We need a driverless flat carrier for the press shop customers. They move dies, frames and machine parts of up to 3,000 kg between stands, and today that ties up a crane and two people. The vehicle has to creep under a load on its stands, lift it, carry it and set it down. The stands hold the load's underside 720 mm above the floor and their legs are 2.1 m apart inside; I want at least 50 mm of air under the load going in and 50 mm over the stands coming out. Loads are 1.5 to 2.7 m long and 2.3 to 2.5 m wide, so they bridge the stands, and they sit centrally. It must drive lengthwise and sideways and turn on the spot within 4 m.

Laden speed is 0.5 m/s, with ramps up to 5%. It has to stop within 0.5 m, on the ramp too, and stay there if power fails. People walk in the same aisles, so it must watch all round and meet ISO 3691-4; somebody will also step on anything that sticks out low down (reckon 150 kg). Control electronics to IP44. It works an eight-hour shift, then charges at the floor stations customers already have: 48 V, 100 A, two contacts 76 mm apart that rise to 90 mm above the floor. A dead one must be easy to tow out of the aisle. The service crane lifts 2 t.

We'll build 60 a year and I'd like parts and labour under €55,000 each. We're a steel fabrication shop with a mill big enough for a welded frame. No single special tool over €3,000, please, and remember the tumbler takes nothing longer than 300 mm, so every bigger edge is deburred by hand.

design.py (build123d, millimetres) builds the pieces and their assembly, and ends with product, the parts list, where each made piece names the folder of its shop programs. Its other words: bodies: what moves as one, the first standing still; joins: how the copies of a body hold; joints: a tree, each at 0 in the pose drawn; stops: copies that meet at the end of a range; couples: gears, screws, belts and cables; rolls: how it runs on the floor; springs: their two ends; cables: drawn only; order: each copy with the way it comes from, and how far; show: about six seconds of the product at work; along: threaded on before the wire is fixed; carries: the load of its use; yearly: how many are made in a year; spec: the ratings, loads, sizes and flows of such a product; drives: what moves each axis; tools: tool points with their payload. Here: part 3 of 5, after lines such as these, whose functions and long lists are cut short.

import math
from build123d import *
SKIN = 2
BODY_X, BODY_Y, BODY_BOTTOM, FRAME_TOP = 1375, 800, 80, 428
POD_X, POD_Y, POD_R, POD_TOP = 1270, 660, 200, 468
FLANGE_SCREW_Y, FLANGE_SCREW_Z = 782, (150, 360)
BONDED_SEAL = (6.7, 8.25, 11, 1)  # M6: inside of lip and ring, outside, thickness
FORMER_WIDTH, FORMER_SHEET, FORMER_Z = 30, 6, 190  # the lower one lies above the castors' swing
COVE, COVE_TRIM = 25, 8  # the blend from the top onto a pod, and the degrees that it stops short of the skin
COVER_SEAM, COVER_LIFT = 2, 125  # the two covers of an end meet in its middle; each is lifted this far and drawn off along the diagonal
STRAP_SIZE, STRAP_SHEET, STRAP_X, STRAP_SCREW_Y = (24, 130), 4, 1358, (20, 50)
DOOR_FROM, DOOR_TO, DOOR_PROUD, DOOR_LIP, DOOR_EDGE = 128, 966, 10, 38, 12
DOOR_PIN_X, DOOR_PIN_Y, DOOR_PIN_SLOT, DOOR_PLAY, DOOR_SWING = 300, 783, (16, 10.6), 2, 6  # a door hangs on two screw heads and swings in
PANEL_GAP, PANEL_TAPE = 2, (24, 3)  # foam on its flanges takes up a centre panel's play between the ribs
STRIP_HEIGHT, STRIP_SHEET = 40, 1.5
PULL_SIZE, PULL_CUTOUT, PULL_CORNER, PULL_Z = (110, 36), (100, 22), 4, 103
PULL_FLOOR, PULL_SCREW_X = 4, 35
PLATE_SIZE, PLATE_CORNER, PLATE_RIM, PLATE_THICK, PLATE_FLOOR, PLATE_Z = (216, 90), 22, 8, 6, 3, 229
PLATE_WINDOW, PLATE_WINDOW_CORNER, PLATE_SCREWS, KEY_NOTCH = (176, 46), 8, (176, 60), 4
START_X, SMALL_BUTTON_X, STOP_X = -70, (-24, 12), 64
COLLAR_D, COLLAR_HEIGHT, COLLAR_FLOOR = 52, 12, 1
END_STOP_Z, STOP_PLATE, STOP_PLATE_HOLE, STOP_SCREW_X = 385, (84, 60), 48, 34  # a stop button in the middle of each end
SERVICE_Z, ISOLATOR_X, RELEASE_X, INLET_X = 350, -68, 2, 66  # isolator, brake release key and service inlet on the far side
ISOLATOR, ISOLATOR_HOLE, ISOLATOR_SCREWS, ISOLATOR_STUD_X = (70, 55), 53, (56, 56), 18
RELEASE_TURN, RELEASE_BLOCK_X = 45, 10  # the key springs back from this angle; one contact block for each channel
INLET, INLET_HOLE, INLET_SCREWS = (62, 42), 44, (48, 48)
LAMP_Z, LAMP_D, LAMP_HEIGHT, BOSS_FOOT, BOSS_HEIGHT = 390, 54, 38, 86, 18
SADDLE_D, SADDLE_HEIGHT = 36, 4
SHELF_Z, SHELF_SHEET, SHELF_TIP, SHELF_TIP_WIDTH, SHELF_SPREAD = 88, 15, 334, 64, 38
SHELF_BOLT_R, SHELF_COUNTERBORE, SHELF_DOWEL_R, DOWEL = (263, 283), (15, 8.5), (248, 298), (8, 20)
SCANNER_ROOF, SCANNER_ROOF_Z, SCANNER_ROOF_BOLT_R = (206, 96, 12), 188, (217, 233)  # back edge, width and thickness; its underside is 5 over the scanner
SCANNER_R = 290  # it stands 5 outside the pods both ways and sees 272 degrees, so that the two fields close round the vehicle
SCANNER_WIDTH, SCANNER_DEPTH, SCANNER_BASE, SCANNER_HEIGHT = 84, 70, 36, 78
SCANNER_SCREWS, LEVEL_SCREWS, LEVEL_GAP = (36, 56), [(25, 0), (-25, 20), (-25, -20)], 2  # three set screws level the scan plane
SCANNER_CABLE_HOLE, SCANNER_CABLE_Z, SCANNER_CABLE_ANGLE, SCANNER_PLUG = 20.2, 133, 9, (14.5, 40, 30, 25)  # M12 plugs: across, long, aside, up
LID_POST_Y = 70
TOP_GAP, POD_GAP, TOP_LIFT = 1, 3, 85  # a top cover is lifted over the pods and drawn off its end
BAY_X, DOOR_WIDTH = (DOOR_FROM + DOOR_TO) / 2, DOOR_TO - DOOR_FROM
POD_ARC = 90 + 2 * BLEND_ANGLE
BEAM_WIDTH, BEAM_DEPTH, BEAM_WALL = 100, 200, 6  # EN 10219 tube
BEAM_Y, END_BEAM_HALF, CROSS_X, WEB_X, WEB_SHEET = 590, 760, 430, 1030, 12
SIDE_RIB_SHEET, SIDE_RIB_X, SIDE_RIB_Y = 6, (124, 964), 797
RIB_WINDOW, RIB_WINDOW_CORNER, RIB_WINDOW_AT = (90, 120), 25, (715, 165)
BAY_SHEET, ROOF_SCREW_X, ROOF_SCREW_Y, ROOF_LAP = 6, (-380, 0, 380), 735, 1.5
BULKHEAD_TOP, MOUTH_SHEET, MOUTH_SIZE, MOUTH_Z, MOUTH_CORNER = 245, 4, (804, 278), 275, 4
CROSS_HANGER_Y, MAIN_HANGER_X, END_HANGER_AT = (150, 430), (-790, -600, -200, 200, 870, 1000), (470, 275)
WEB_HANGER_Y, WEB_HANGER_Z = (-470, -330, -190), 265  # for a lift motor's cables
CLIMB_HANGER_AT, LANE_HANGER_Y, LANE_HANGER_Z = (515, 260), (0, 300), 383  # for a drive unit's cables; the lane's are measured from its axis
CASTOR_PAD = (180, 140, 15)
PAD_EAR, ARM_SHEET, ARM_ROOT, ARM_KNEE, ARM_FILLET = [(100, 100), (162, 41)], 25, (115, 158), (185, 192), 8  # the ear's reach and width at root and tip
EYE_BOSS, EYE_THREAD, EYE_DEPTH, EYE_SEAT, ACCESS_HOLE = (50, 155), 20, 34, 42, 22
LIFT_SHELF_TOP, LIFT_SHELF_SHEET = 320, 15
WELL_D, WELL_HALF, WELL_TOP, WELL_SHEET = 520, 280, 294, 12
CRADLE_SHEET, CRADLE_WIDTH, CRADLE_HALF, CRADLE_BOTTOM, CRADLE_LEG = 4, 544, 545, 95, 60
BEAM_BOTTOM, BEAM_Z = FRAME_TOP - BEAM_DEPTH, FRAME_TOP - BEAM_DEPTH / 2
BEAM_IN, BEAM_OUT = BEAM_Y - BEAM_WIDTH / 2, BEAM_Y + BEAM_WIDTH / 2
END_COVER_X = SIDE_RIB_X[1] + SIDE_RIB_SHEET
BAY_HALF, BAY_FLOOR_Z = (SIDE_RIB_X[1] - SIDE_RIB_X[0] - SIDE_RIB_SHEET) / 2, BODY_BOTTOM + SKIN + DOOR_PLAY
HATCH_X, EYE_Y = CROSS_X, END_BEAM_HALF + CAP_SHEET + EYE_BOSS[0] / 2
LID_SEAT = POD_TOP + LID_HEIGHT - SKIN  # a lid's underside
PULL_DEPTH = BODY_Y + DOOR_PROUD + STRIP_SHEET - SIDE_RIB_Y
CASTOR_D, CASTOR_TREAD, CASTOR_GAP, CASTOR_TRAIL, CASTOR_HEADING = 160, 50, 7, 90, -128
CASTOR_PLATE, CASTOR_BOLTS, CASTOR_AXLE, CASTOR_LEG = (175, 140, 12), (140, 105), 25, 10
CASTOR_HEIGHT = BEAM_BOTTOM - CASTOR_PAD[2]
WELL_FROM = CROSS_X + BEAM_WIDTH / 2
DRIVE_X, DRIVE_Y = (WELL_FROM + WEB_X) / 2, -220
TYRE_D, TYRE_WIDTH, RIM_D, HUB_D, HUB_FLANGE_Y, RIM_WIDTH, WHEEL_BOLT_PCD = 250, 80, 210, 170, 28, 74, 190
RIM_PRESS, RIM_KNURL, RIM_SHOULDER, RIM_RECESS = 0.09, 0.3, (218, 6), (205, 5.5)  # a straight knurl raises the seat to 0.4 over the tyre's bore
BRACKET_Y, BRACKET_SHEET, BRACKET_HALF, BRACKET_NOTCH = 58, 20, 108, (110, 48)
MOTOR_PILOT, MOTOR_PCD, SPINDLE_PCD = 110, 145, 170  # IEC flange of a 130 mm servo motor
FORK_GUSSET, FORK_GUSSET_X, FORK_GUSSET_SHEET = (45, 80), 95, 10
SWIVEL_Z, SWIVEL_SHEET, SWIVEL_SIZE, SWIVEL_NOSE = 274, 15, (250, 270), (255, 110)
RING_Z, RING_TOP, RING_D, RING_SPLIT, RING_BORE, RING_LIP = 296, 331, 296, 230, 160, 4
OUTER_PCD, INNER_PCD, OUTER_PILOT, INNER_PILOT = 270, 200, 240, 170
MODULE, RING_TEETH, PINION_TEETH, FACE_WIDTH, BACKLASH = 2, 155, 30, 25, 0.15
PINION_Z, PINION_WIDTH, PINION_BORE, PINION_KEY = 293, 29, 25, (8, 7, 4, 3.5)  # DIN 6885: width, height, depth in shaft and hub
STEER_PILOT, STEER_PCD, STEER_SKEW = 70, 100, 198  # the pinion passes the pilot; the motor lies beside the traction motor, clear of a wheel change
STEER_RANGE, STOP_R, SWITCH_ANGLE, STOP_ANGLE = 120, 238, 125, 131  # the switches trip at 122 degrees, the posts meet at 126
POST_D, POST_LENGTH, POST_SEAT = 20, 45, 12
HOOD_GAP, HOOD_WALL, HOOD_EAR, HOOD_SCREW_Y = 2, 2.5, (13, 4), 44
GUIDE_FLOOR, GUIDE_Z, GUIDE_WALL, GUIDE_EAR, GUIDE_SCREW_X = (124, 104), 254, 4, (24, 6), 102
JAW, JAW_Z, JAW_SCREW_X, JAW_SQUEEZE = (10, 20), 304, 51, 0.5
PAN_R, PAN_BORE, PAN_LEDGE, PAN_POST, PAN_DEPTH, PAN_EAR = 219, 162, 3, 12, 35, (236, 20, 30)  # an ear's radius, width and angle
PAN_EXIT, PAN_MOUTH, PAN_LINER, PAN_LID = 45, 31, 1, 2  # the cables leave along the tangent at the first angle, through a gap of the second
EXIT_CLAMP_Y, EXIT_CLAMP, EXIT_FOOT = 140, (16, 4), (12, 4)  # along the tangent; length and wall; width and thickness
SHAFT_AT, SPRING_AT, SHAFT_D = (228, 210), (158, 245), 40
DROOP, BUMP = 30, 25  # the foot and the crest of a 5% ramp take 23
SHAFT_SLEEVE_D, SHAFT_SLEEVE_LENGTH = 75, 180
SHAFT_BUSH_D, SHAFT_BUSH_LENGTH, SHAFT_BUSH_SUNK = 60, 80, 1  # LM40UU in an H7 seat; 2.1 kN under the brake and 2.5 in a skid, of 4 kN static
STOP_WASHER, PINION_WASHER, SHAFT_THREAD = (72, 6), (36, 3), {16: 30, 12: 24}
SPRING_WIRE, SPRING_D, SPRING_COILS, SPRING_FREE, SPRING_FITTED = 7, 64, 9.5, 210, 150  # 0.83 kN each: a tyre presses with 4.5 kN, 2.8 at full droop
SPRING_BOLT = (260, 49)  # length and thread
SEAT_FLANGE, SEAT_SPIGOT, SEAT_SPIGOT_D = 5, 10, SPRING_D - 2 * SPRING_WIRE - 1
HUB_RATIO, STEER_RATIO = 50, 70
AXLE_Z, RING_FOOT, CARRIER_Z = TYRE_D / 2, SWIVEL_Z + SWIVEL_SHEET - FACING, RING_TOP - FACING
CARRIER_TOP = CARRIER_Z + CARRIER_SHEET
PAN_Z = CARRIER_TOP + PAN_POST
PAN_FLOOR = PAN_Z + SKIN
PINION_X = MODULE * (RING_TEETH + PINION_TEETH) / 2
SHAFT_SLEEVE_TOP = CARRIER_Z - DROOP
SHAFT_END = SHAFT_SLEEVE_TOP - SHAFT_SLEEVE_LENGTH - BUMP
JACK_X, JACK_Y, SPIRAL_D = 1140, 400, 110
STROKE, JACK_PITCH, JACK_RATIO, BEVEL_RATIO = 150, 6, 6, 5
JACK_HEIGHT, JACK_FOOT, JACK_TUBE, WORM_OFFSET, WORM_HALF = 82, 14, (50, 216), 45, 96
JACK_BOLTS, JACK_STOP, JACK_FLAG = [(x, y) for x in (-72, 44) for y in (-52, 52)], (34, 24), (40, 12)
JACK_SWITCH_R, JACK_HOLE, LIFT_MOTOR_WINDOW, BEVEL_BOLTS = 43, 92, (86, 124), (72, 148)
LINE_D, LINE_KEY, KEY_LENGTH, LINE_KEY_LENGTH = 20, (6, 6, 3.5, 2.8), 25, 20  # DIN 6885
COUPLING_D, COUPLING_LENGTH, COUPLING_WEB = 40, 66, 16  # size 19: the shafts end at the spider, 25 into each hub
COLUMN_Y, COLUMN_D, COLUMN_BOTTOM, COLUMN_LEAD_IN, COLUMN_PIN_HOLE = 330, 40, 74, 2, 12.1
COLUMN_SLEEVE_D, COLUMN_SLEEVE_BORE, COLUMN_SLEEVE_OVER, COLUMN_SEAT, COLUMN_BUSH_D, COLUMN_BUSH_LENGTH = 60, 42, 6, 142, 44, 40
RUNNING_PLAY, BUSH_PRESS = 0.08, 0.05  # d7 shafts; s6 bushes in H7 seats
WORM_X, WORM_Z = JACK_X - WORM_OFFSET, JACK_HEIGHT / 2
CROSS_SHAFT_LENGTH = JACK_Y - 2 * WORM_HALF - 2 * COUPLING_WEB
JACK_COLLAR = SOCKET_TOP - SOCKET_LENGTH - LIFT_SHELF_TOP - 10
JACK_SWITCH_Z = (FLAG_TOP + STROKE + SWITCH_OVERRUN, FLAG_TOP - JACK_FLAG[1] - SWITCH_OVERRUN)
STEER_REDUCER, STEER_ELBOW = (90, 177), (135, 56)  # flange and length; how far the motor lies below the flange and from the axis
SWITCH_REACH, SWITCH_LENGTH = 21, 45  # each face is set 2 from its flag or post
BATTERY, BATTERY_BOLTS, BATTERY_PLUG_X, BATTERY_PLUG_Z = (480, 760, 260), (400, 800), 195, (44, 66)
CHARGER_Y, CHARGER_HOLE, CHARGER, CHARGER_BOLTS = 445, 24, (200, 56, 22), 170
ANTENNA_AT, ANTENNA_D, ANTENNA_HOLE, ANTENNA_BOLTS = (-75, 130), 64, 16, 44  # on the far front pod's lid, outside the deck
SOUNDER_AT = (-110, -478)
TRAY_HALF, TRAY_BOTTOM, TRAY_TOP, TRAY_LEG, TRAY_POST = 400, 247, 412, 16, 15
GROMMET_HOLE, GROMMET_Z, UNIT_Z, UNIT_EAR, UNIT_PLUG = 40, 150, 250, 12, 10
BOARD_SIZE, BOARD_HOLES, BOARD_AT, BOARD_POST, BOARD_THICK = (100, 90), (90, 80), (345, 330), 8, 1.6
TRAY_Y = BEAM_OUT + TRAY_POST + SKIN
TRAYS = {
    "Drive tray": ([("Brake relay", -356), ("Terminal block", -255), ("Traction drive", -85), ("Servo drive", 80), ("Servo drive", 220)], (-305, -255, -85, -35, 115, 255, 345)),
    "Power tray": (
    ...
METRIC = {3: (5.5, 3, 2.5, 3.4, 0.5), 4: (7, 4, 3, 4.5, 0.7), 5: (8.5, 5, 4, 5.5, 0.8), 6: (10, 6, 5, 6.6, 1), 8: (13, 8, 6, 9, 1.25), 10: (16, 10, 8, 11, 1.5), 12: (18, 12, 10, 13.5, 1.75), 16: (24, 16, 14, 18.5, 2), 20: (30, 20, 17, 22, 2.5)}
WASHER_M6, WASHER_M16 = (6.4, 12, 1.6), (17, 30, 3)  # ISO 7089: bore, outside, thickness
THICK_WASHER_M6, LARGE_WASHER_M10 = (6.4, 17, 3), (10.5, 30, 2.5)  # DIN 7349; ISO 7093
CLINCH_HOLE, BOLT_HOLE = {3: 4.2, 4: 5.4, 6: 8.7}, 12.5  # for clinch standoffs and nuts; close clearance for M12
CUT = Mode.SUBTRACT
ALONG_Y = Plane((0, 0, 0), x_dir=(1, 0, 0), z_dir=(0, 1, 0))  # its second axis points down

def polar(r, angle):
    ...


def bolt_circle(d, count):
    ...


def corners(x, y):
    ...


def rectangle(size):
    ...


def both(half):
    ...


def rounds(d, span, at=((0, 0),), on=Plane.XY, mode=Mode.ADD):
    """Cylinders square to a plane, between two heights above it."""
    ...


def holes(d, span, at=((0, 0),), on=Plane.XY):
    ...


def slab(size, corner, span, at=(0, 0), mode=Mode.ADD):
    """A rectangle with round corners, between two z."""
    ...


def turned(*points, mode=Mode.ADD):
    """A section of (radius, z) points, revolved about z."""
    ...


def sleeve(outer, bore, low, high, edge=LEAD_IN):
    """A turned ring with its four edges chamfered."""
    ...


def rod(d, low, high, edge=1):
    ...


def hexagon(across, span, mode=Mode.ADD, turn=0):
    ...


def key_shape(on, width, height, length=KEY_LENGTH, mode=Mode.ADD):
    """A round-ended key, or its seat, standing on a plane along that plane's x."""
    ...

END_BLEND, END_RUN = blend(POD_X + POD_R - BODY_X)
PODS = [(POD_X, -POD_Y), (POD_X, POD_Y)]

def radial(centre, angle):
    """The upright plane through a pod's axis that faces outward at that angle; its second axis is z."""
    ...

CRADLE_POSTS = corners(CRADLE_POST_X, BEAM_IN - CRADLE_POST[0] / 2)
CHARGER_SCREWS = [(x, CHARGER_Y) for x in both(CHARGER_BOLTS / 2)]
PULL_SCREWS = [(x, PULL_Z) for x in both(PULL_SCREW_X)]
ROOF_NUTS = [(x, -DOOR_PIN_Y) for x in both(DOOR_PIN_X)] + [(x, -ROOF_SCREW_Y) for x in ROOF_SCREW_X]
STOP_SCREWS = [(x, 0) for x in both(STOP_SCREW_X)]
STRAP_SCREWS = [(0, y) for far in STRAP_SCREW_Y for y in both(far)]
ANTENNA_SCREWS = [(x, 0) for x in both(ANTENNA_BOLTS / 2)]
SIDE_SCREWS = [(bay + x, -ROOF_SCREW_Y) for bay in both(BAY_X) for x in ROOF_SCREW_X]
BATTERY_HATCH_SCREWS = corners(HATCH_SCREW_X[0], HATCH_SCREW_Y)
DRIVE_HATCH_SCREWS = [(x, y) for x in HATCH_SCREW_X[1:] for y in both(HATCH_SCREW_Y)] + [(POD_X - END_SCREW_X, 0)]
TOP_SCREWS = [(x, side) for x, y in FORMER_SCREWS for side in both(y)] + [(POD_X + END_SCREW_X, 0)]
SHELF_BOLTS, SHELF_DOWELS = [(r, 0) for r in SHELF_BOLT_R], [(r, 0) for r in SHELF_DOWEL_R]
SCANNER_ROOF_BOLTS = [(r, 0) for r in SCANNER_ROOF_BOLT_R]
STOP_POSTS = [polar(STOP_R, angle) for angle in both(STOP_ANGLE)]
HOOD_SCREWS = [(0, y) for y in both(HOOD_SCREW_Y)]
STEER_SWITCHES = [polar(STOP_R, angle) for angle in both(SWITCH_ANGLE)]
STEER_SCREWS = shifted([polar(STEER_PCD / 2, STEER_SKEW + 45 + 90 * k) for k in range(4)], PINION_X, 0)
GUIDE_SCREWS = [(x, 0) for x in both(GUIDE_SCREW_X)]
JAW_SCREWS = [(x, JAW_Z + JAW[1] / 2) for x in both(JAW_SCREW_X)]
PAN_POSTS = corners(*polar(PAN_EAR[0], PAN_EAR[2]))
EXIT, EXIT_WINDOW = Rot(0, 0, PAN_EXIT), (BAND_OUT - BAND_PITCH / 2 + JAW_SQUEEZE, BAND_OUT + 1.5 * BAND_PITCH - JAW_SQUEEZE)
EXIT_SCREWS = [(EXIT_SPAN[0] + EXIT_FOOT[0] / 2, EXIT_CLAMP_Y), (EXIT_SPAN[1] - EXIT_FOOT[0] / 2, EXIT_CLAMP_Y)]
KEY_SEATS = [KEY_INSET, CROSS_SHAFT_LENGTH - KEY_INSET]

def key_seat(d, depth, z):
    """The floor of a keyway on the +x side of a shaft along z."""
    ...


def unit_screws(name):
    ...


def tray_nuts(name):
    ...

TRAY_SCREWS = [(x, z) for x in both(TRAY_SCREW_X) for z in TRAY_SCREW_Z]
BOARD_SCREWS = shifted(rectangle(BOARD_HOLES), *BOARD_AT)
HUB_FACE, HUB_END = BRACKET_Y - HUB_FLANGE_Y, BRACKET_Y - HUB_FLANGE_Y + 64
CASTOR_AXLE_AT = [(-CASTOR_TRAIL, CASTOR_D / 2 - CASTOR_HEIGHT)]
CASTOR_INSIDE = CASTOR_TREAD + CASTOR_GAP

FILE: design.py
def make_pod_cove():
    """Blends the top onto a pod, round the collar; its ends are trimmed to the skin's hollow curves."""
    start, toe = POD_ARC / 2 + COVE_TRIM, POD_R + COVE
    with BuildPart() as cove:
        with BuildSketch(Plane.XZ.rotated((0, 0, start))) as section:
            with BuildLine():
                Polyline((POD_R + 1, COVE), (POD_R, COVE), (POD_R, 0), (toe, 0), (toe, 1))
                RadiusArc((toe, 1), (POD_R + 1, COVE), COVE)
            make_face()
        revolve(section.sketch, Axis.Z, 360 - 2 * start)
        holes(2 * END_BLEND, (0, COVE), [polar(POD_R + END_BLEND, angle) for angle in both(POD_ARC / 2)])
    return cove.part


def make_eye_plug():
    """It lies flush in a pod's lid"""
    with BuildPart() as plug:
        rounds(EYE_SEAT - 1, (0, SKIN))
        shank(EYE_THREAD, 12)
        hexagon(8, (-5, SKIN), CUT)
    return plug.part


def grommet_ring(hole, bore, flange, lip):
    a, b, c = bore / 2, hole / 2, flange / 2
    turned((a, -SKIN - lip), (c - 1, -SKIN - lip), (c, -SKIN - 1), (c, -SKIN), (b, -SKIN), (b, 0), (c, 0), (c, 1), (c - 1, lip), (a, lip))


def make_grommet():
    """Each cable is pushed through a small hole pricked in its skin; the skin is drawn whole"""
    with BuildPart() as grommet:
        grommet_ring(GROMMET_HOLE, 32, 48, 2.2)
        rounds(32, (1.4, 2.2))
    return grommet.part


def make_scanner_grommet():
    with BuildPart() as grommet:
        grommet_ring(20, 15, 25, 2)
    return grommet.part


def make_cable_entry():
    """Shuts the window of a side rib. The cables pierce its membrane, which is drawn whole"""
    grown = lambda more: ([size + 2 * more for size in RIB_WINDOW], RIB_WINDOW_CORNER + more)
    with BuildPart() as entry:
        slab(*grown(5), (-1.5, SIDE_RIB_SHEET + 1.5))
        slab(*grown(6), (0, SIDE_RIB_SHEET), mode=CUT)
        slab(*grown(0), (0, SIDE_RIB_SHEET))
        slab(*grown(-2), (0, SIDE_RIB_SHEET + 1.5), mode=CUT)
    return entry.part


# Bought: standard parts


def make_shaft_bush():
    with BuildPart() as bush:
        sleeve(SHAFT_BUSH_D - 0.02, SHAFT_D + 0.04, 0, SHAFT_BUSH_LENGTH, 1.2)
        for z in (10, SHAFT_BUSH_LENGTH - 12):  # grooves for retaining rings
            turned(*[(SHAFT_BUSH_D / 2 + r, z + up) for r, up in ((-1.5, 0), (1, 0), (1, 2), (-1.5, 2))], mode=CUT)
    return bush.part


def make_column_bush():
    with BuildPart() as bush:
        sleeve(COLUMN_BUSH_D + BUSH_PRESS, COLUMN_D, 0, COLUMN_BUSH_LENGTH, 0.4)
    return bush.part


def make_key():
    with BuildPart() as key:
        key_shape(Plane.XY, *LINE_KEY[:2], LINE_KEY_LENGTH)
    return key.part


def shank(d, length):
    tip = min(0.12 * d, 0.6)
    turned((0, 0), (0, -length), (d / 2 - tip, -length), (d / 2, tip - length), (d / 2, 0))


def make_cap_screw(d, length):
    head, height, key = METRIC[d][:3]
    with BuildPart() as screw:
        turned((0, 0), (head / 2, 0), (head / 2, 0.9 * height), (head / 2 - 0.09 * height, height), (0, height))
        shank(d, length)
        hexagon(key, (0.45 * height, height), CUT)
    return screw.part


def make_button_screw(d, length):
    head, height, key = {4: (7.6, 2.2, 2.5), 6: (10.5, 3.3, 4)}[d]
    with BuildPart() as screw:
        turned((0, 0), (head / 2, 0), (head / 2, 0.15 * height), (0.45 * head, 0.4 * height), (0.25 * head, height), (0, height))
        shank(d, length)
        hexagon(key, (0.35 * height, height), CUT)
    return screw.part


def make_spring_bolt():
    with BuildPart() as bolt:
        hexagon(18, (0, 7.5))
        shank(12, SPRING_BOLT[0])
    return bolt.part


def make_set_screw(d, length):
    with BuildPart() as screw:
        shank(d, length)
        hexagon(d / 2, (-0.6 * d, 0), CUT)
    return screw.part


def make_dowel():
    with BuildPart() as dowel:
        rod(DOWEL[0], 0, DOWEL[1], 0.8)
    return dowel.part


def make_washer(bore, outside, thick):
    with BuildPart() as washer:
        rounds(outside, (0, thick))
        holes(bore, (0, thick))
    return washer.part


def make_lock_nut(d):
    across, body, height = {4: (7, 3.2, 5), 8: (13, 6.8, 9.2), 12: (18, 10.8, 14.4)}[d]
    with BuildPart() as nut:
        hexagon(across, (0, body))
        turned((0, body), (0.47 * across, body), (0.4 * across, height), (0, height))
        holes(d, (0, height))
    return nut.part


def make_cap_nut():
    with BuildPart() as nut:
        hexagon(10, (0, 9))
        holes(6, (0, 7))
    return nut.part


def make_clinch_nut(d):
    across, height = {4: (7.9, 2), 6: (11, 4)}[d]
    with BuildPart() as nut:
        rounds(across, (0, height))
        rounds(CLINCH_HOLE[d], (-0.9, 0))
        holes(d, (-0.9, height))
    return nut.part


def make_bonded_seal_ring():
    _, bore, outside, thick = BONDED_SEAL
    with BuildPart() as ring:
        rounds(outside, (0, thick))
        holes(bore, (0, thick))
    return ring.part


def make_bonded_seal_lip():
    bore, outside, _, thick = BONDED_SEAL
    a, b, proud = bore / 2, outside / 2 - 0.01, 0.15
    with BuildPart() as lip:
        turned((a, 0.3), (a + 0.2, -proud), (a + 0.4, -proud), (b, 0), (b, thick), (a + 0.4, thick + proud), (a + 0.2, thick + proud), (a, thick - 0.3))
    return lip.part


def make_board_standoff():
    span = (0, SKIN + BOARD_POST)
    with BuildPart() as standoff:
        rounds(CLINCH_HOLE[3], span)
        holes(3, span)
    return standoff.part


def standoff_floor(d, length):
    return max(length - 2 * d, 3)


def make_standoff(d, length):
    with BuildPart() as standoff:
        hexagon(10, (0, length), turn=30)
        shank(d, 10)
        holes(d, (standoff_floor(d, length), length))
    return standoff.part


# Where every copy stands, what it moves with, what holds it and when it goes in

PLACES, WHERE, BODIES = {}, {}, {"chassis": []}
JOINS, JOINTS, STOPS, COUPLES, SPRINGS, DRIVES, WHEELS = [], [], [], [], [], [], []
HERE, OVER, TURN = Location(), Rot(180, 0, 0), Rot(0, 0, 90)
ENDS = {"front": HERE, "rear": Rot(0, 0, 180)}  # the two halves are alike, half a turn apart
UPRIGHT = Plane.XZ.location  # y up, z toward -y
END_STOP = Pos(BODY_X, 0, END_STOP_Z) * Plane.YZ.location
UP, DOWN = (0, 0, 1), (0, 0, -1)
BAYS = {"front": ("Control tray", "Drive tray"), "rear": ("Power tray", "Drive tray")}


def point(frame, at=(0, 0, 0)):
    return [round(v, 3) for v in (frame * Pos(*at)).position]


def way(frame, along=UP):
    return [round(v, 5) for v in (frame * Pos(*along)).position - frame.position]


def place(piece, *spots, body="chassis"):
    """Notes copies of a piece, and gives their names."""
    known, names = PLACES.setdefault(piece, []), []
    for spot in spots:
        known.append(spot)
        names.append(f"{piece}-{len(known)}")
        WHERE[names[-1]] = spot
    BODIES.setdefault(body, []).extend(names)
    return names


def pattern(piece, frame, points, z=0, turn=HERE, body="chassis"):
    return place(piece, *[frame * Pos(x, y, z) * turn for x, y in points], body=body)


def join(how, copies, *others):
    JOINS.extend([copy, other, how] for copy in copies for other in others)


def put(copies, along=UP, travel=400, frame=HERE):
    return {"put": list(copies), "from": way(frame, along), "travel": travel}


def along_own_axis(copies, travel=40, along=UP):
    """Screws, nuts and bushes go in along their own z."""
    return put(copies, along, travel, WHERE[copies[0]])


def group(name, steps, along=UP, travel=500, frame=HERE):
    return [{"group": name, "steps": steps}, put(["@" + name], along, travel, frame)]


def joint(name, kind, on, frame, at=(0, 0, 0), axis=UP, **more):
    JOINTS.append({"name": name, "type": kind, "on": on, "moves": name, "at": point(frame, at), "axis": way(frame, axis), **more})

def build_frame():
    """MIG welded in a jig, each side bay as a tight box; afterwards the column sleeves are bored from above, and the shaft sleeves from below."""
    beams = place("Main beam", *[end * Pos(0, -BEAM_Y, BEAM_Z) for end in ENDS.values()])
    crosses = place("Cross member", *[end * Pos(CROSS_X, 0, BEAM_Z) * TURN for end in ENDS.values()])
    webs = place("Shelf web", *[end * Pos(WEB_X, 0, 0) * Plane.YZ.location for end in ENDS.values()])
    posts = pattern("Cradle post", HERE, CRADLE_POSTS, CRADLE_BOTTOM + CRADLE_SHEET, OVER)
    join("weld", crosses + webs, *beams)
    join("weld", posts[2:], beams[0])
    join("weld", posts[:2], beams[1])
    steps = [{"put": beams[:1]}, put(crosses + webs, (0, 1, 0)), put(beams[1:], (0, 1, 0)), put(posts, DOWN)]
    bushes = []
    for k, (end, trays) in enumerate(zip(ENDS.values(), BAYS.values())):
        inner, outer = crosses[k], webs[k]
        beam = place("End beam", end * Pos(POD_X, 0, BEAM_Z) * TURN)
        shelf = place("Lift shelf", end * Pos(0, 0, LIFT_SHELF_TOP - LIFT_SHELF_SHEET))
        well = place("Well plate", end * Pos(DRIVE_X, DRIVE_Y, WELL_TOP - WELL_SHEET))
        shaft_sleeves = pattern("Shaft sleeve", end * Pos(DRIVE_X, DRIVE_Y), corners(*SHAFT_AT), SHAFT_SLEEVE_TOP)
        column_sleeves = pattern("Column sleeve", end, [(POD_X, y) for y in both(COLUMN_Y)], FRAME_TOP + COLUMN_SLEEVE_OVER)
        pads = pattern("Castor pad", end, PODS[:1], CASTOR_HEIGHT) + pattern("Scanner pad", end, PODS[1:], CASTOR_HEIGHT)
        arm = place("Scanner arm", end * Pos(*PODS[1]) * Rot(0, 0, 45) * Pos(0, ARM_SHEET / 2, 0) * UPRIGHT)
        bosses = pattern("Eye boss", end, [(POD_X, y) for y in both(EYE_Y)], LID_SEAT)
        caps = place("Beam cap", *[end * Pos(POD_X, 0, BEAM_Z) * turn * UPRIGHT * Pos(0, 0, END_BEAM_HALF) for turn in ENDS.values()])
        join("weld", beam, *beams, *column_sleeves, *pads, *caps)
        join("weld", arm, pads[1])
        for boss, cap in zip(bosses, caps):
            join("weld", [boss], cap)
        join("weld", shelf, outer, *beam, *beams)
        join("weld", well, inner, outer, *shaft_sleeves)
        steps += [put(beam, (1, 0, 0), frame=end), put(shelf), *group(f"well {k + 1}", [{"put": well}, put(shaft_sleeves)])]
        steps += [put(column_sleeves), put(pads, DOWN), put(arm, DOWN), *[along_own_axis([cap]) for cap in caps], put(bosses)]
        for side, tray_name in zip(both(1), trays):  # a side bay
            ribs = place("Side rib", *[end * Plane((side * (x + SIDE_RIB_SHEET / 2) + SIDE_RIB_SHEET / 2, 0, 0), x_dir=(0, -1, 0), z_dir=(-1, 0, 0)).location for x in SIDE_RIB_X])
            middle = end * Pos(side * BAY_X, 0, 0)
            floor, roof = place("Bay floor", middle * Pos(0, 0, BAY_FLOOR_Z)), place("Bay roof", middle * Pos(0, 0, FRAME_TOP - BAY_SHEET))
            back = middle * Pos(0, -BEAM_OUT - SKIN, 0) * UPRIGHT
            wall, mouth = place(tray_name.replace("tray", "bulkhead"), back), place("Door frame", middle * Pos(0, -SIDE_RIB_Y, 0) * UPRIGHT)
            join("weld", ribs, beams[k], *floor, *roof, *wall, *mouth)
            join("weld", wall + roof, beams[k])
            join("weld", floor, *wall, *mouth)
            join("weld", roof, *mouth)
            steps += [put(ribs, frame=back), put(wall, frame=back), put(floor, frame=back)]
            for plate, spots, behind in ((roof, ROOF_NUTS, 0), (mouth, PULL_SCREWS, -MOUTH_SHEET)):
                join("weld", nuts := pattern("Cap nut", WHERE[plate[0]], spots, behind, OVER), *plate)
                steps += group(plate[0].lower(), [{"put": plate}, along_own_axis(nuts)], frame=back)
            bushes.extend(along_own_axis(place("Cable entry", WHERE[rib] * Pos(*RIB_WINDOW_AT)), 30) for rib in ribs)
            bushes.append(along_own_axis(pattern("Grommet", back, [(x, GROMMET_Z) for x in TRAYS[tray_name][1]])))
        for carrier, spots, across, outward, way_in in (
            (beams[k], [(CLIMB_HANGER_AT[0], -BEAM_IN, CLIMB_HANGER_AT[1])], (1, 0, 0), (0, 1, 0), DOWN),
            (inner, [(WELL_FROM, DRIVE_Y + y, LANE_HANGER_Z) for y in LANE_HANGER_Y], UP, (1, 0, 0), UP),
            (beams[k], [(x, -BEAM_Y, BEAM_BOTTOM) for x in MAIN_HANGER_X], (0, 1, 0), DOWN, DOWN),
            (inner, [(CROSS_X, y, BEAM_BOTTOM) for far in CROSS_HANGER_Y for y in both(far)], (1, 0, 0), DOWN, DOWN),
            (outer, [(WEB_X + WEB_SHEET, y, WEB_HANGER_Z) for y in WEB_HANGER_Y], UP, (1, 0, 0), DOWN),
            (beam[0], [(POD_X + BEAM_WIDTH / 2, y, END_HANGER_AT[1]) for y in both(END_HANGER_AT[0])], UP, (1, 0, 0), UP),
        ):
            hangers = place("Cable hanger", *[end * Plane(spot, x_dir=across, z_dir=outward).location for spot in spots])
            join("weld", hangers, carrier)
            steps.append(put(hangers, way_in))
        for guide in shaft_sleeves:
            for seat in (HERE, Pos(0, 0, -SHAFT_SLEEVE_LENGTH) * OVER):
                join("glue", bush := place("Shaft bush", WHERE[guide] * seat * Pos(0, 0, -SHAFT_BUSH_SUNK - SHAFT_BUSH_LENGTH)), guide)  # retaining compound
                bushes.append(along_own_axis(bush, 100))
        for guide in column_sleeves:
            for depth in (COLUMN_SEAT, COLUMN_BUSH_LENGTH):
                join("press", bush := place("Column bush", WHERE[guide] * Pos(0, 0, -depth)), guide)
                bushes.append(along_own_axis(bush, depth + 20))
    return steps + bushes


def build_castor(n, x, y):
    name, top = f"castor {n}", Pos(x, y, CASTOR_HEIGHT)
    swivel = top * Rot(0, 0, CASTOR_HEADING)
    unit = place("Castor plate", top) + place("Castor fork", swivel, body=name)
    joint(name, "hinge", "chassis", top)
    for hand, aside in zip(("right", "left"), both(CASTOR_INSIDE / 2)):
        wheel, axle = f"{name} {hand} wheel", swivel * Pos(CASTOR_AXLE_AT[0][0], aside, CASTOR_AXLE_AT[0][1]) * ALONG_Y.location
        unit += place("Castor wheel", axle, body=wheel)
        joint(wheel, "hinge", name, axle)
        WHEELS.append([wheel, unit[-1]])
    return [put(unit, DOWN), along_own_axis(pattern("Screw M12x30", top, rectangle(CASTOR_BOLTS), CASTOR_PAD[2]))]


def steering_motor(base):
    """The steering motor's flange; its sockets face up."""
    return base * Pos(PINION_X, 0, SWIVEL_Z) * Rot(0, 0, STEER_SKEW) * Pos(0, -STEER_ELBOW[1], -STEER_ELBOW[0]) * ALONG_Y.location


def build_drive(side, end, k):
    base = end * Pos(DRIVE_X, DRIVE_Y)
    sprung, steer, wheel, pinion_body = f"{side} suspension", f"{side} steering", f"{side} wheel", f"{side} pinion"
    steer_rotor, wheel_rotor = f"{side} steering rotor", f"{side} traction rotor"
    inner_face, outer_face = base * Pos(0, BRACKET_Y, AXLE_Z) * UPRIGHT, base * Pos(0, BRACKET_Y + BRACKET_SHEET, AXLE_Z) * UPRIGHT
    gearmotor, swivel_z, motor_at = base * Pos(PINION_X, 0, SWIVEL_Z), base * Pos(0, 0, SWIVEL_Z), outer_face * Rot(0, 0, 180)

    plate, bracket = place("Swivel plate", swivel_z, body=steer), place("Wheel bracket", outer_face, body=steer)
    gussets = pattern("Fork gusset", swivel_z, [(x - FORK_GUSSET_SHEET / 2, BRACKET_Y + BRACKET_SHEET) for x in both(FORK_GUSSET_X)], 0, Plane.YZ.location, steer)
    post = pattern("Stop post", swivel_z, [(STOP_R, 0)], SWIVEL_SHEET - POST_SEAT, body=steer)
    join("weld", bracket + gussets + post, *plate)
    join("weld", gussets, *bracket)

    steering = place("Steering reducer", gearmotor * Rot(0, 0, STEER_SKEW), body=steer) + place("Steering motor", steering_motor(base), body=steer)
    steering += place("Steering rotor", steering_motor(base), body=steer_rotor) + place("Steering output", gearmotor, body=pinion_body)
    ring = place("Slewing ring outer", base, body=sprung) + place("Slewing ring inner", base, body=steer)
    pinion_at = base * Pos(PINION_X, 0, PINION_Z)
    pinion, washer = place("Pinion", pinion_at, body=pinion_body), place("Pinion washer", pinion_at * Pos(0, 0, PINION_WIDTH), body=pinion_body)

    reducer = place("Reducer spindle", inner_face, body=steer) + place("Reducer hub", inner_face, body=wheel) + place("Reducer input", inner_face * Rot(0, 0, 180), body=wheel_rotor)
    rim, tyre = place("Wheel rim", inner_face * Pos(0, 0, HUB_FACE), body=wheel), place("Tyre", inner_face * Pos(0, 0, BRACKET_Y), body=wheel)
    motor = place("Traction motor", motor_at, body=steer) + place("Traction rotor", motor_at, body=wheel_rotor)
    join("press", tyre, *rim)

    carrier = place("Carrier", base * Pos(0, 0, CARRIER_Z), body=sprung)
    stop_posts = pattern("Stop post", base, STOP_POSTS, CARRIER_Z + POST_SEAT - POST_LENGTH, body=sprung)
    shafts = pattern("Suspension shaft", base, corners(*SHAFT_AT), SHAFT_END, body=sprung)
    stop_washers = pattern("Stop washer", base, corners(*SHAFT_AT), SHAFT_END - STOP_WASHER[1], body=sprung)
    spring_top = WELL_TOP - WELL_SHEET - SEAT_FLANGE
    spring_foot = spring_top - SPRING_FITTED
    top_seats = pattern("Spring seat", base, corners(*SPRING_AT), spring_top + SEAT_FLANGE, OVER)
    springs = pattern("Suspension spring", base, corners(*SPRING_AT), spring_foot)
    low_seats = pattern("Spring seat", base, corners(*SPRING_AT), spring_foot - SEAT_FLANGE, body=sprung)
    join("weld", stop_posts, *carrier)
    SPRINGS.extend({"copy": copy, "from": ["chassis", point(base, (x, y, spring_top))], "to": [sprung, point(base, (x, y, spring_foot))]} for copy, (x, y) in zip(springs, corners(*SPRING_AT)))

    joint(sprung, "slide", "chassis", base, (0, 0, RING_TOP), range=[-DROOP, BUMP])
    joint(steer, "hinge", sprung, base, (0, 0, RING_Z), range=list(both(STEER_RANGE)))
    joint(pinion_body, "hinge", steer, pinion_at)
    joint(steer_rotor, "hinge", steer, steering_motor(base))
    for name in (wheel, wheel_rotor):
        joint(name, "hinge", steer, Pos(*point(base)), (0, 0, AXLE_Z), (0, 1, 0))
    STOPS.append({"joint": sprung, "at": -DROOP, "between": [*carrier, f"Shaft sleeve-{4 * k + 1}"]})
    STOPS.append({"joint": sprung, "at": BUMP, "between": [stop_washers[0], f"Shaft sleeve-{4 * k + 1}"]})
    COUPLES.extend([
        {"follows": pinion_body, "drive": steer, "ratio": RING_TEETH / PINION_TEETH, "between": [*pinion, ring[0]]},
        {"follows": steer_rotor, "drive": pinion_body, "ratio": STEER_RATIO, "between": steering[2:], "unit": True},
        {"follows": wheel_rotor, "drive": wheel, "ratio": -HUB_RATIO, "between": [reducer[2], reducer[1]], "unit": True},
    ])
    DRIVES.extend([
        {"joint": steer, "by": steering[1:3], "rated": 760, "peak": 1100, "speed": 49.7, "brake": False},  # 2.39 N m x 362 x 0.88, from 3000 rpm
        {"joint": wheel, "by": motor, "rated": 370, "peak": 400, "speed": 360, "brake": True},  # 7.96 N m x 50 x 0.93
    ])
    WHEELS.append([wheel, *tyre])

    jaw_face = base * UPRIGHT
    guide = [
        {"put": place("Cable guide", base, body=steer)}, put(place("Cable clamp", base, body=steer), DOWN, 30, jaw_face),
        along_own_axis(pattern("Screw M4x30", jaw_face, JAW_SCREWS, -JAW[0], OVER, steer)), along_own_axis(pattern("Lock nut M4", jaw_face, JAW_SCREWS, JAW[0], body=steer)),
    ]
    shaft_joints = [put(pattern("Washer M16", base, corners(*SHAFT_AT), CARRIER_TOP, body=sprung)), put(pattern("Screw M16x40", base, corners(*SHAFT_AT), CARRIER_TOP + WASHER_M16[2], body=sprung))]
    floor, mouth = place("Pan floor", base * Pos(0, 0, PAN_Z), body=sprung), base * EXIT * Pos(0, 0, PAN_FLOOR)
    wall, liner = [place(piece, base * Pos(0, 0, PAN_FLOOR), body=sprung) for piece in ("Pan wall", "Pan liner")]
    join("weld", wall, *floor)
    join("glue", liner, *floor)
    pan = [
        {"put": floor}, put(wall), put(liner), put(place("Exit clamp", mouth, body=sprung)),
        along_own_axis(pattern("Screw M4x14", mouth, EXIT_SCREWS, EXIT_FOOT[1], body=sprung)), along_own_axis(pattern("Lock nut M4", mouth, EXIT_SCREWS, -SKIN, OVER, sprung)),
    ]
    unit = [
        {"put": plate}, put(bracket, DOWN), put(gussets, DOWN), put(post),
        put(ring), along_own_axis(pattern("Screw M10x30", swivel_z, bolt_circle(INNER_PCD, 8), 0, OVER, steer)),
        *group(f"{side} cable guide", guide, DOWN), along_own_axis(pattern("Screw M5x16", swivel_z, GUIDE_SCREWS, -GUIDE_EAR[1], OVER, steer)),
        put(reducer, frame=inner_face), along_own_axis(pattern("Screw M10x35", outer_face, bolt_circle(SPINDLE_PCD, 8), 0, OVER, steer)),
        *group(f"{side} wheel", [{"put": rim}, put(tyre, DOWN, frame=inner_face)], frame=inner_face),
        along_own_axis(pattern("Screw M8x80", inner_face, bolt_circle(WHEEL_BOLT_PCD, 8), HUB_FACE + RIM_WIDTH - RIM_RECESS[1], body=wheel), 90),
        put(motor, DOWN, frame=outer_face), along_own_axis(pattern("Screw M8x25", outer_face, bolt_circle(MOTOR_PCD, 4), -12, OVER, steer)),
        put(steering, DOWN), along_own_axis(pattern("Screw M6x25", swivel_z, STEER_SCREWS, -14, OVER, steer)),
        put(pinion), put(washer), along_own_axis(pattern("Button screw M6x12", pinion_at, [(0, 0)], PINION_WIDTH + PINION_WASHER[1], body=pinion_body)),
        put(place("Pinion hood", gearmotor * Pos(0, 0, SWIVEL_SHEET), body=steer)), along_own_axis(pattern("Screw M4x10", gearmotor, HOOD_SCREWS, SWIVEL_SHEET + HOOD_EAR[1], body=steer)),
        *group(f"{side} carrier", [{"put": carrier}, put(stop_posts, DOWN), put(shafts, DOWN), *shaft_joints]),
        along_own_axis(pattern("Screw M10x30", base, bolt_circle(OUTER_PCD, 8), CARRIER_TOP, body=sprung)),
        along_own_axis(pattern("Limit switch", base, STEER_SWITCHES, CARRIER_TOP - SWITCH_REACH, body=sprung)),
        along_own_axis(pattern("Standoff M6x12", base, PAN_POSTS, CARRIER_TOP, body=sprung)), *group(f"{side} cable pan", pan),
        along_own_axis(pattern("Standoff M6x35", base, PAN_POSTS, PAN_FLOOR, body=sprung)), put(place("Pan lid", base * Pos(0, 0, PAN_FLOOR + PAN_DEPTH), body=sprung)),
        along_own_axis(pattern("Button screw M6x12", base, PAN_POSTS, PAN_FLOOR + PAN_DEPTH + PAN_LID, body=sprung)),
    ]
    return [
        *group(f"{side} drive unit", unit),
        put(stop_washers, DOWN), along_own_axis(pattern("Screw M12x25", base, corners(*SHAFT_AT), SHAFT_END - STOP_WASHER[1], OVER, sprung)),
        along_own_axis(pattern("Spring bolt", base, corners(*SPRING_AT), CARRIER_TOP, body=sprung), SPRING_BOLT[0] + 20),
        put(top_seats, DOWN), put(springs, DOWN), put(low_seats, DOWN),
        along_own_axis(pattern("Lock nut M12", base, corners(*SPRING_AT), spring_foot - SEAT_FLANGE, OVER, sprung)),
    ]


def build_lift(side, end):
    line, rotor, centre = f"{side} line shaft", f"{side} lift rotor", end * Pos(WORM_X, 0, LIFT_SHELF_TOP)
    gearmotor = place("Lift reducer", centre) + place("Lift motor", centre) + place("Lift rotor", centre, body=rotor) + place("Lift output", centre, body=line)
    joint(line, "hinge", "chassis", centre, (0, 0, WORM_Z), (0, 1, 0))
    joint(rotor, "hinge", "chassis", centre)
    steps, bolts = [{"put": gearmotor}], []
    for n, sign in enumerate(both(1), 1):
        wheel, jack_at = f"{side} jack wheel {n}", end * Pos(JACK_X, sign * JACK_Y, LIFT_SHELF_TOP)
        outward = centre * Plane((0, sign * (WORM_HALF + COUPLING_WEB), WORM_Z), x_dir=UP, z_dir=(0, sign, 0)).location
        shaft = place("Cross shaft", outward, body=line)
        keys = place("Key", *[outward * key_seat(LINE_D, LINE_KEY[2], z).location for z in KEY_SEATS], body=line)
        couplings = place("Coupling", *[outward * Pos(0, 0, z) for z in (-COUPLING_WEB / 2, CROSS_SHAFT_LENGTH + COUPLING_WEB / 2)], body=line)
        jack = place("Jack housing", jack_at) + place("Jack worm", jack_at * Pos(-WORM_OFFSET, 0, 0), body=line) + place("Jack wheel", jack_at, body=wheel)
        jack += place("Jack screw", jack_at, body="lift") + place("Spiral cover", jack_at * Pos(0, 0, JACK_HEIGHT))
        join("clamp", couplings[:1], gearmotor[3], *shaft)
        join("clamp", couplings[1:], jack[1], *shaft)
        joint(wheel, "hinge", "chassis", jack_at)
        SPRINGS.append({"copy": jack[4], "from": ["chassis", point(jack_at, (0, 0, JACK_HEIGHT))], "to": ["lift", point(jack_at, (0, 0, JACK_COLLAR))]})
        COUPLES.append({"follows": wheel, "drive": "lift", "ratio": -360 / JACK_PITCH, "between": jack[2:4], "unit": True})
        steps += [put(couplings[:1], frame=outward), *group(f"{side} cross shaft {n}", [{"put": shaft}, along_own_axis(keys)], frame=outward)]
        steps += [put(couplings[1:], frame=outward), put(jack, frame=outward)]
        bolts += pattern("Screw M12x30", jack_at, JACK_BOLTS, JACK_FOOT)
    COUPLES.extend([
        {"follows": line, "drive": wheel, "ratio": JACK_RATIO, "between": jack[1:3], "unit": True},
        {"follows": rotor, "drive": line, "ratio": BEVEL_RATIO, "between": gearmotor[2:], "unit": True},
    ])
    switches = pattern("Limit switch", end * Pos(JACK_X, -JACK_Y, LIFT_SHELF_TOP) * UPRIGHT, [(0, z) for z in JACK_SWITCH_Z], JACK_SWITCH_R - SWITCH_REACH)
    return [*group(f"{side} lift line", steps), along_own_axis(bolts + pattern("Screw M8x25", centre, rectangle(BEVEL_BOLTS), 12)), along_own_axis(switches, 30)]


def build_supply():
    under, floor = Pos(0, 0, CRADLE_BOTTOM), Pos(0, 0, CRADLE_BOTTOM + CRADLE_SHEET)
    cradle, nuts, sounder = place("Battery cradle", under), pattern("Clinch nut M6", floor, CHARGER_SCREWS), floor * Pos(*SOUNDER_AT)
    join("press", nuts, *cradle)
    steps = [
        {"put": cradle}, along_own_axis(nuts, 10),
        put(place("Charging contacts", under * Pos(0, CHARGER_Y)), DOWN),
        along_own_axis(pattern("Button screw M6x20", under, CHARGER_SCREWS, -10, OVER)),
        put(place("Sounder", sounder)), along_own_axis(pattern("Screw M4x8", sounder, unit_screws("Sounder"), 3)),
        put(place("Battery", floor)), along_own_axis(pattern("Screw M8x20", floor, rectangle(BATTERY_BOLTS), 5)),
        along_own_axis(pattern("Lock nut M8", under, rectangle(BATTERY_BOLTS), 0, OVER)),
    ]
    return [*group("battery", steps, DOWN), along_own_axis(pattern("Screw M12x25", under, CRADLE_POSTS, 0, OVER))]


def bay(end, side):
    """The face of the tray in a side bay."""
    return end * Pos(side * BAY_X, -TRAY_Y, 0) * UPRIGHT


def build_tray(name, label, face):
    sheet, nuts = place(name, face), pattern("Clinch nut M4", face, tray_nuts(name), -SKIN, OVER)
    standoffs = pattern("Board standoff", face, BOARD_SCREWS if name == "Drive tray" else [], -SKIN)
    join("press", nuts + standoffs, *sheet)
    steps = [{"put": sheet}, put(nuts + standoffs, DOWN, 30, face)]
    steps += [put(place(unit, face * Pos(x, UNIT_Z, 0)), frame=face) for unit, x in TRAYS[name][0]]
    steps.append(along_own_axis(pattern("Screw M4x8", face, tray_nuts(name), 3)))
    if standoffs:
        steps += [put(pattern("IO board", face, [BOARD_AT], BOARD_POST), frame=face), along_own_axis(pattern("Screw M3x6", face, BOARD_SCREWS, BOARD_POST + BOARD_THICK))]
    posts = pattern("Standoff M6x15", face, TRAY_SCREWS, -SKIN - TRAY_POST)
    return [along_own_axis(posts), *group(label, steps, frame=face), along_own_axis(pattern("Button screw M6x12", face, TRAY_SCREWS))]


def build_button(kind, name, at, panel):
    """A 22 mm stop or start button: the head from the front, ring nut and contacts from behind."""
    top, travel = ("head", 5) if kind == "Stop" else ("cap", 4)
    front = place(f"{kind} body", at) + place(f"{kind} {top}", at, body=name)
    joint(name, "slide", "chassis", at, axis=DOWN, range=[0, travel])
    return [put(front, UP, 60, at), put(place(f"{kind} nut", at * Pos(0, 0, SKIN - panel)), DOWN, 20, at), put(place(f"{kind} contacts", at), DOWN, 10, at)]


def screw_from_bay(seats, outward):
    """A cover's flange is screwed from inside a side bay, through the door, with a seal under each head."""
    path = [way(seats[0], (0, 0, 40)), outward]
    seals = place("Bonded seal ring", *seats) + place("Bonded seal lip", *seats)
    return [{"put": some, "path": path} for some in (seals, place("Button screw M6x16", *[seat * Pos(0, 0, BONDED_SEAL[3]) for seat in seats]))]


def build_corner(side, end, sign):
    """A cover with its formers, collar, strips and lamp. It goes on, and comes off, with the deck raised and the scanner in place."""
    name, pod = "Scanner cover" if sign > 0 else "End cover", end * Pos(POD_X, sign * POD_Y) * Rot(0, 0, sign * 45)
    hand, middle = OVER if sign > 0 else HERE, Pos(0, 0, BODY_BOTTOM + STRIP_HEIGHT / 2)
    cover, collar = place(name, end), place("Pod collar", pod * Pos(0, 0, FRAME_TOP))
    formers = place("Cover former", *[end * Pos(0, 0, z + FORMER_SHEET * (sign > 0)) * hand for z in (FORMER_Z, FRAME_TOP - FORMER_SHEET)])
    flange, spots = end * Pos(END_COVER_X, 0, 0) * Plane.YZ.location, [(sign * FLANGE_SCREW_Y, z) for z in FLANGE_SCREW_Z]
    nuts, stop_nut = pattern("Clinch nut M6", flange, spots, SKIN), pattern("Clinch nut M4", end * END_STOP, [(sign * STOP_SCREW_X, 0)], -SKIN, OVER)
    join("weld", formers + collar, *cover)
    join("press", nuts + stop_nut, *cover)
    steps = [{"put": cover}, along_own_axis(nuts, 10), along_own_axis(stop_nut, 10), put(formers[:1], DOWN), put(formers[1:]), put(collar)]

    strips = [place(piece, end * middle * hand) for piece in ("Side strip", "End strip")]
    strips.append(place("Scanner guard", pod * middle, pod * middle * OVER) if sign > 0 else place("Corner guard", pod * middle))
    join("glue", sum(strips, []), *cover)  # acrylic foam tape
    steps += [put(some, outward, 100, end) for some, outward in zip(strips, ((0, sign, 0), (1, 0, 0), (1, sign, 0)))]

    crown = pod * Pos(POD_R, 0, LAMP_Z) * Plane.YZ.location
    steps += [put(place("Lamp boss", crown), frame=crown), put(place("Lamp", crown * Pos(0, 0, BOSS_HEIGHT)), frame=crown)]
    steps += [put(place(piece, crown * Pos(0, 0, -deep)), DOWN, 30, crown) for piece, deep in (("Lamp saddle", SKIN), ("Lamp nut", SADDLE_HEIGHT))]
    for turn in both(SCANNER_CABLE_ANGLE) if sign > 0 else ():
        join("snap", grommet := place("Scanner grommet", pod * radial((0, 0), turn).location * Pos(0, SCANNER_CABLE_Z, POD_R)), *cover)
        steps.append(along_own_axis(grommet))
    label, seats = f"{side} {name.lower()}", [flange * Pos(y, z, -SIDE_RIB_SHEET) * OVER for y, z in spots]
    way_out = [[0, 0, COVER_LIFT], way(pod, (600, 0, 0))]
    return [{"group": label, "steps": steps}, {"put": ["@" + label], "path": way_out}, *screw_from_bay(seats, way(end, (0, sign * 200, 0)))]


def build_end(side, end):
    stop, strap = end * END_STOP, end * Pos(STRAP_X, 0, FORMER_Z - STRAP_SHEET)
    steps = build_corner(side, end, -1) + build_corner(side, end, 1)
    steps += [put(place("Cover strap", strap), DOWN, 150), along_own_axis(pattern("Button screw M6x10", strap, STRAP_SCREWS, 0, OVER))]
    steps += group(f"{side} stop plate", [{"put": place("Stop plate", stop)}, *build_button("Stop", f"{side} end stop", stop * Pos(0, 0, SKIN), SKIN)], travel=80, frame=stop)
    return [*steps, along_own_axis(pattern("Button screw M4x8", stop, STOP_SCREWS, SKIN)), *build_scanner(side, end * Pos(*PODS[1]) * Rot(0, 0, 45))]


def build_scanner(side, pod):
    """Four screws pull it onto three set screws, which level it."""
    shelf, roof, seat = pod * Pos(0, 0, SHELF_Z), pod * Pos(0, 0, SCANNER_ROOF_Z), pod * Pos(SCANNER_R, 0, SHELF_Z + SHELF_SHEET + LEVEL_GAP)
    backs = [seat * Pos(-SCANNER_DEPTH / 2, y, SCANNER_PLUG[3]) * Rot(0, -90, 0) for y in both(SCANNER_PLUG[2])]
    scanner = place("Scanner base", seat) + place("Scanner hood", seat) + place("Scanner display", seat) + place("Scanner plug", *backs)
    join("press", dowels := pattern("Dowel", shelf, SHELF_DOWELS, -DOWEL[1] / 2), scanner[0].replace("base", "arm"))
    return [
        along_own_axis(dowels), {"group": f"{side} scanner shelf", "steps": [{"put": place("Scanner shelf", shelf)}, along_own_axis(pattern("Set screw M5x16", seat, LEVEL_SCREWS, -16, OVER))]},
        {"put": [f"@{side} scanner shelf"], "path": [[0, 0, DOWEL[1] / 2 + 2], way(pod, (200, 0, 0))]},
        along_own_axis(pattern("Screw M8x20", shelf, SHELF_BOLTS, SHELF_SHEET - SHELF_COUNTERBORE[1])),
        put(scanner, UP, 60), along_own_axis(pattern("Screw M5x25", seat, rectangle(SCANNER_SCREWS), -LEVEL_GAP - SHELF_SHEET, OVER)),
        put(place("Scanner roof", roof), UP, 60), along_own_axis(pattern("Screw M8x25", roof, SCANNER_ROOF_BOLTS, SCANNER_ROOF[2])),
    ]


def build_service(face, panel):
    """What switches the vehicle off, and what gets a dead one out of the aisle."""
    isolator, release, inlet = [face * Pos(x, SERVICE_Z, 0) for x in (ISOLATOR_X, RELEASE_X, INLET_X)]
    join("press", nuts := pattern("Clinch nut M4", inlet, rectangle(INLET_SCREWS), -SKIN, OVER), *panel)
    joint("isolator", "hinge", "chassis", isolator, range=[0, 90])
    joint("brake release", "hinge", "chassis", release, range=[-RELEASE_TURN, 0])
    return [
        along_own_axis(nuts, 10), put(place("Service inlet", inlet), UP, 80, face), along_own_axis(pattern("Button screw M4x10", inlet, rectangle(INLET_SCREWS), 3)),
        put(place("Isolator", isolator) + place("Isolator knob", isolator, body="isolator"), DOWN, 80, face), along_own_axis(pattern("Button screw M4x10", isolator, rectangle(ISOLATOR_SCREWS))),
        put(place("Release body", release) + place("Release lock", release, body="brake release"), UP, 60, face),
        put(place("Release nut", release), DOWN, 20, face), put(place("Release contacts", release), DOWN, 10, face),
    ]

def build_centre_panel(side, end):
    face = end * Pos(0, -BODY_Y, 0) * UPRIGHT
    panel, strip, plate_at = place("Centre panel" if side == "front" else "Service panel", face), place("Centre strip", face), face * Pos(0, PLATE_Z, 0)
    join("glue", strip, *panel)
    join("press", nuts := pattern("Clinch nut M4", plate_at, rectangle(PLATE_SCREWS), -SKIN, OVER), *panel)
    steps, screws = [{"put": panel}, along_own_axis(nuts, 10)], []
    for sign in both(1):
        flange = end * Plane((sign * SIDE_RIB_X[0], -FLANGE_SCREW_Y, 0), x_dir=UP, z_dir=(sign, 0, 0)).location
        spots = [(z, 0) for z in FLANGE_SCREW_Z]
        join("press", nuts := pattern("Clinch nut M6", flange, spots, -PANEL_GAP - SKIN, OVER), *panel)
        join("glue", tape := place("Panel tape", flange * Pos(0, 0, -PANEL_GAP)), *panel)
        steps += [along_own_axis(nuts, 10), along_own_axis(tape)]
        screws += screw_from_bay([flange * Pos(*spot, SIDE_RIB_SHEET) for spot in spots], way(face, (0, 0, 200)))
    steps += [put(strip + place("Button plate", plate_at), frame=face), along_own_axis(pattern("Button screw M4x8", plate_at, rectangle(PLATE_SCREWS), PLATE_FLOOR))]
    steps.append(put(place("Stop collar", plate_at * Pos(STOP_X, 0, PLATE_FLOOR)), frame=face))
    steps += build_button("Stop", f"{side} side stop", plate_at * Pos(STOP_X, 0, PLATE_FLOOR + COLLAR_FLOOR), PLATE_FLOOR + COLLAR_FLOOR)
    steps += build_button("Start", f"{side} start", plate_at * Pos(START_X, 0, PLATE_FLOOR), PLATE_FLOOR)
    for job, x in zip(("reset", "pause"), SMALL_BUTTON_X):
        name, at = f"{side} {job}", plate_at * Pos(x, 0, PLATE_FLOOR)
        joint(name, "slide", "chassis", at, axis=DOWN, range=[0, 2.5])
        steps += [put(place("Small button body", at) + place("Small button cap", at, body=name), UP, 60, at), put(place("Small button nut", at * Pos(0, 0, SKIN - PLATE_FLOOR)), DOWN, 40, at)]
    if side == "rear":
        steps += build_service(face, panel)
    return [*group(f"{side} centre panel", steps, frame=face), *screws]


def build_antenna(at):
    disc, foot = place("Antenna lid", at), at * Pos(*ANTENNA_AT, SKIN)
    join("press", nuts := pattern("Clinch nut M6", foot, ANTENNA_SCREWS, -SKIN, OVER), *disc)
    return group("antenna", [{"put": disc}, along_own_axis(nuts, 10), put(place("Antenna", foot)), along_own_axis(pattern("Button screw M6x20", foot, ANTENNA_SCREWS, 10))])


def screw_down(frame, spots, screw="Button screw M6x12"):
    """A top sheet's screws, on thick washers that bridge its wide holes."""
    top = FRAME_TOP + SKIN
    return [along_own_axis(pattern("Thick washer M6", frame, spots, top)), along_own_axis(pattern(screw, frame, spots, top + THICK_WASHER_M6[2]))]


def build_lids():
    top, level = FRAME_TOP + SKIN, Pos(0, 0, FRAME_TOP)
    steps = [put(place("Battery hatch", level)), *screw_down(HERE, BATTERY_HATCH_SCREWS)]
    for side, end in ENDS.items():
        posts = [(x, y + dy) for x, y in PODS for dy in both(LID_POST_Y)]
        near, far = [end * Pos(x, y, LID_SEAT) * Rot(0, 0, 180 * (y < 0)) for x, y in PODS]
        steps += [along_own_axis(pattern("Standoff M6x55", end, posts, FRAME_TOP)), put(place("Pod lid", near))]
        steps += build_antenna(far) if side == "front" else [put(place("Pod lid", far))]
        steps.append(along_own_axis(pattern("Button screw M6x12", end, posts, LID_SEAT + SKIN) + pattern("Eye plug", end, [(POD_X, y) for y in both(EYE_Y)], LID_SEAT)))
        cover = place("Top cover", end * level)
        join("glue", coves := place("Pod cove", *[end * Pos(x, y, top) * Rot(0, 0, angle) for (x, y), angle in zip(PODS, both(45))]), *cover)
        steps += [{"group": f"{side} top cover", "steps": [{"put": cover}, put(coves)]}, {"put": [f"@{side} top cover"], "path": [[0, 0, TOP_LIFT], way(end, (600, 0, 0))]}]
        steps += [{"put": place("Drive hatch", end * level), "path": [[0, 0, 12], way(end, (-300, 0, 0)), [0, 0, 200]]}, *screw_down(end, TOP_SCREWS + DRIVE_HATCH_SCREWS)]
        steps += [put(place("Side cover", end * level)), *screw_down(end, SIDE_SCREWS, "Button screw M6x16")]
    for side, end in ENDS.items():
        for n, x in enumerate(both(BAY_X), 1):
            face, spots = end * Pos(x, -BODY_Y - DOOR_PROUD, 0) * UPRIGHT, [(x + dx, -DOOR_PIN_Y) for dx in both(DOOR_PIN_X)]
            door, strip, pull = place("Door", face), place("Door strip", face), place("Door pull", face * Pos(0, PULL_Z, STRIP_SHEET))
            seal = place("Door seal", face * Pos(0, MOUTH_Z, -SKIN))
            join("glue", strip + seal, *door)
            join("snap", pull, *door)
            swing = {"at": point(face, (0, top, -DOOR_LIP)), "axis": way(face, (-1, 0, 0)), "angle": DOOR_SWING}
            steps += [
                along_own_axis(pattern("Washer M6", end, spots, FRAME_TOP)), along_own_axis(pattern("Screw M6x14", end, spots, FRAME_TOP + WASHER_M6[2])),  # the door hangs on their heads
                {"group": f"{side} door {n}", "steps": [{"put": door}, put(strip, frame=face), put(pull, frame=face), put(seal, DOWN, frame=face)]},
                {"put": [f"@{side} door {n}"], "turn": swing, "path": [[0, 0, 6.5], way(face, (0, 0, 200))]},
                along_own_axis(pattern("Button screw M6x14", face, PULL_SCREWS, STRIP_SHEET - PULL_DEPTH + PULL_FLOOR)),
            ]
    return steps
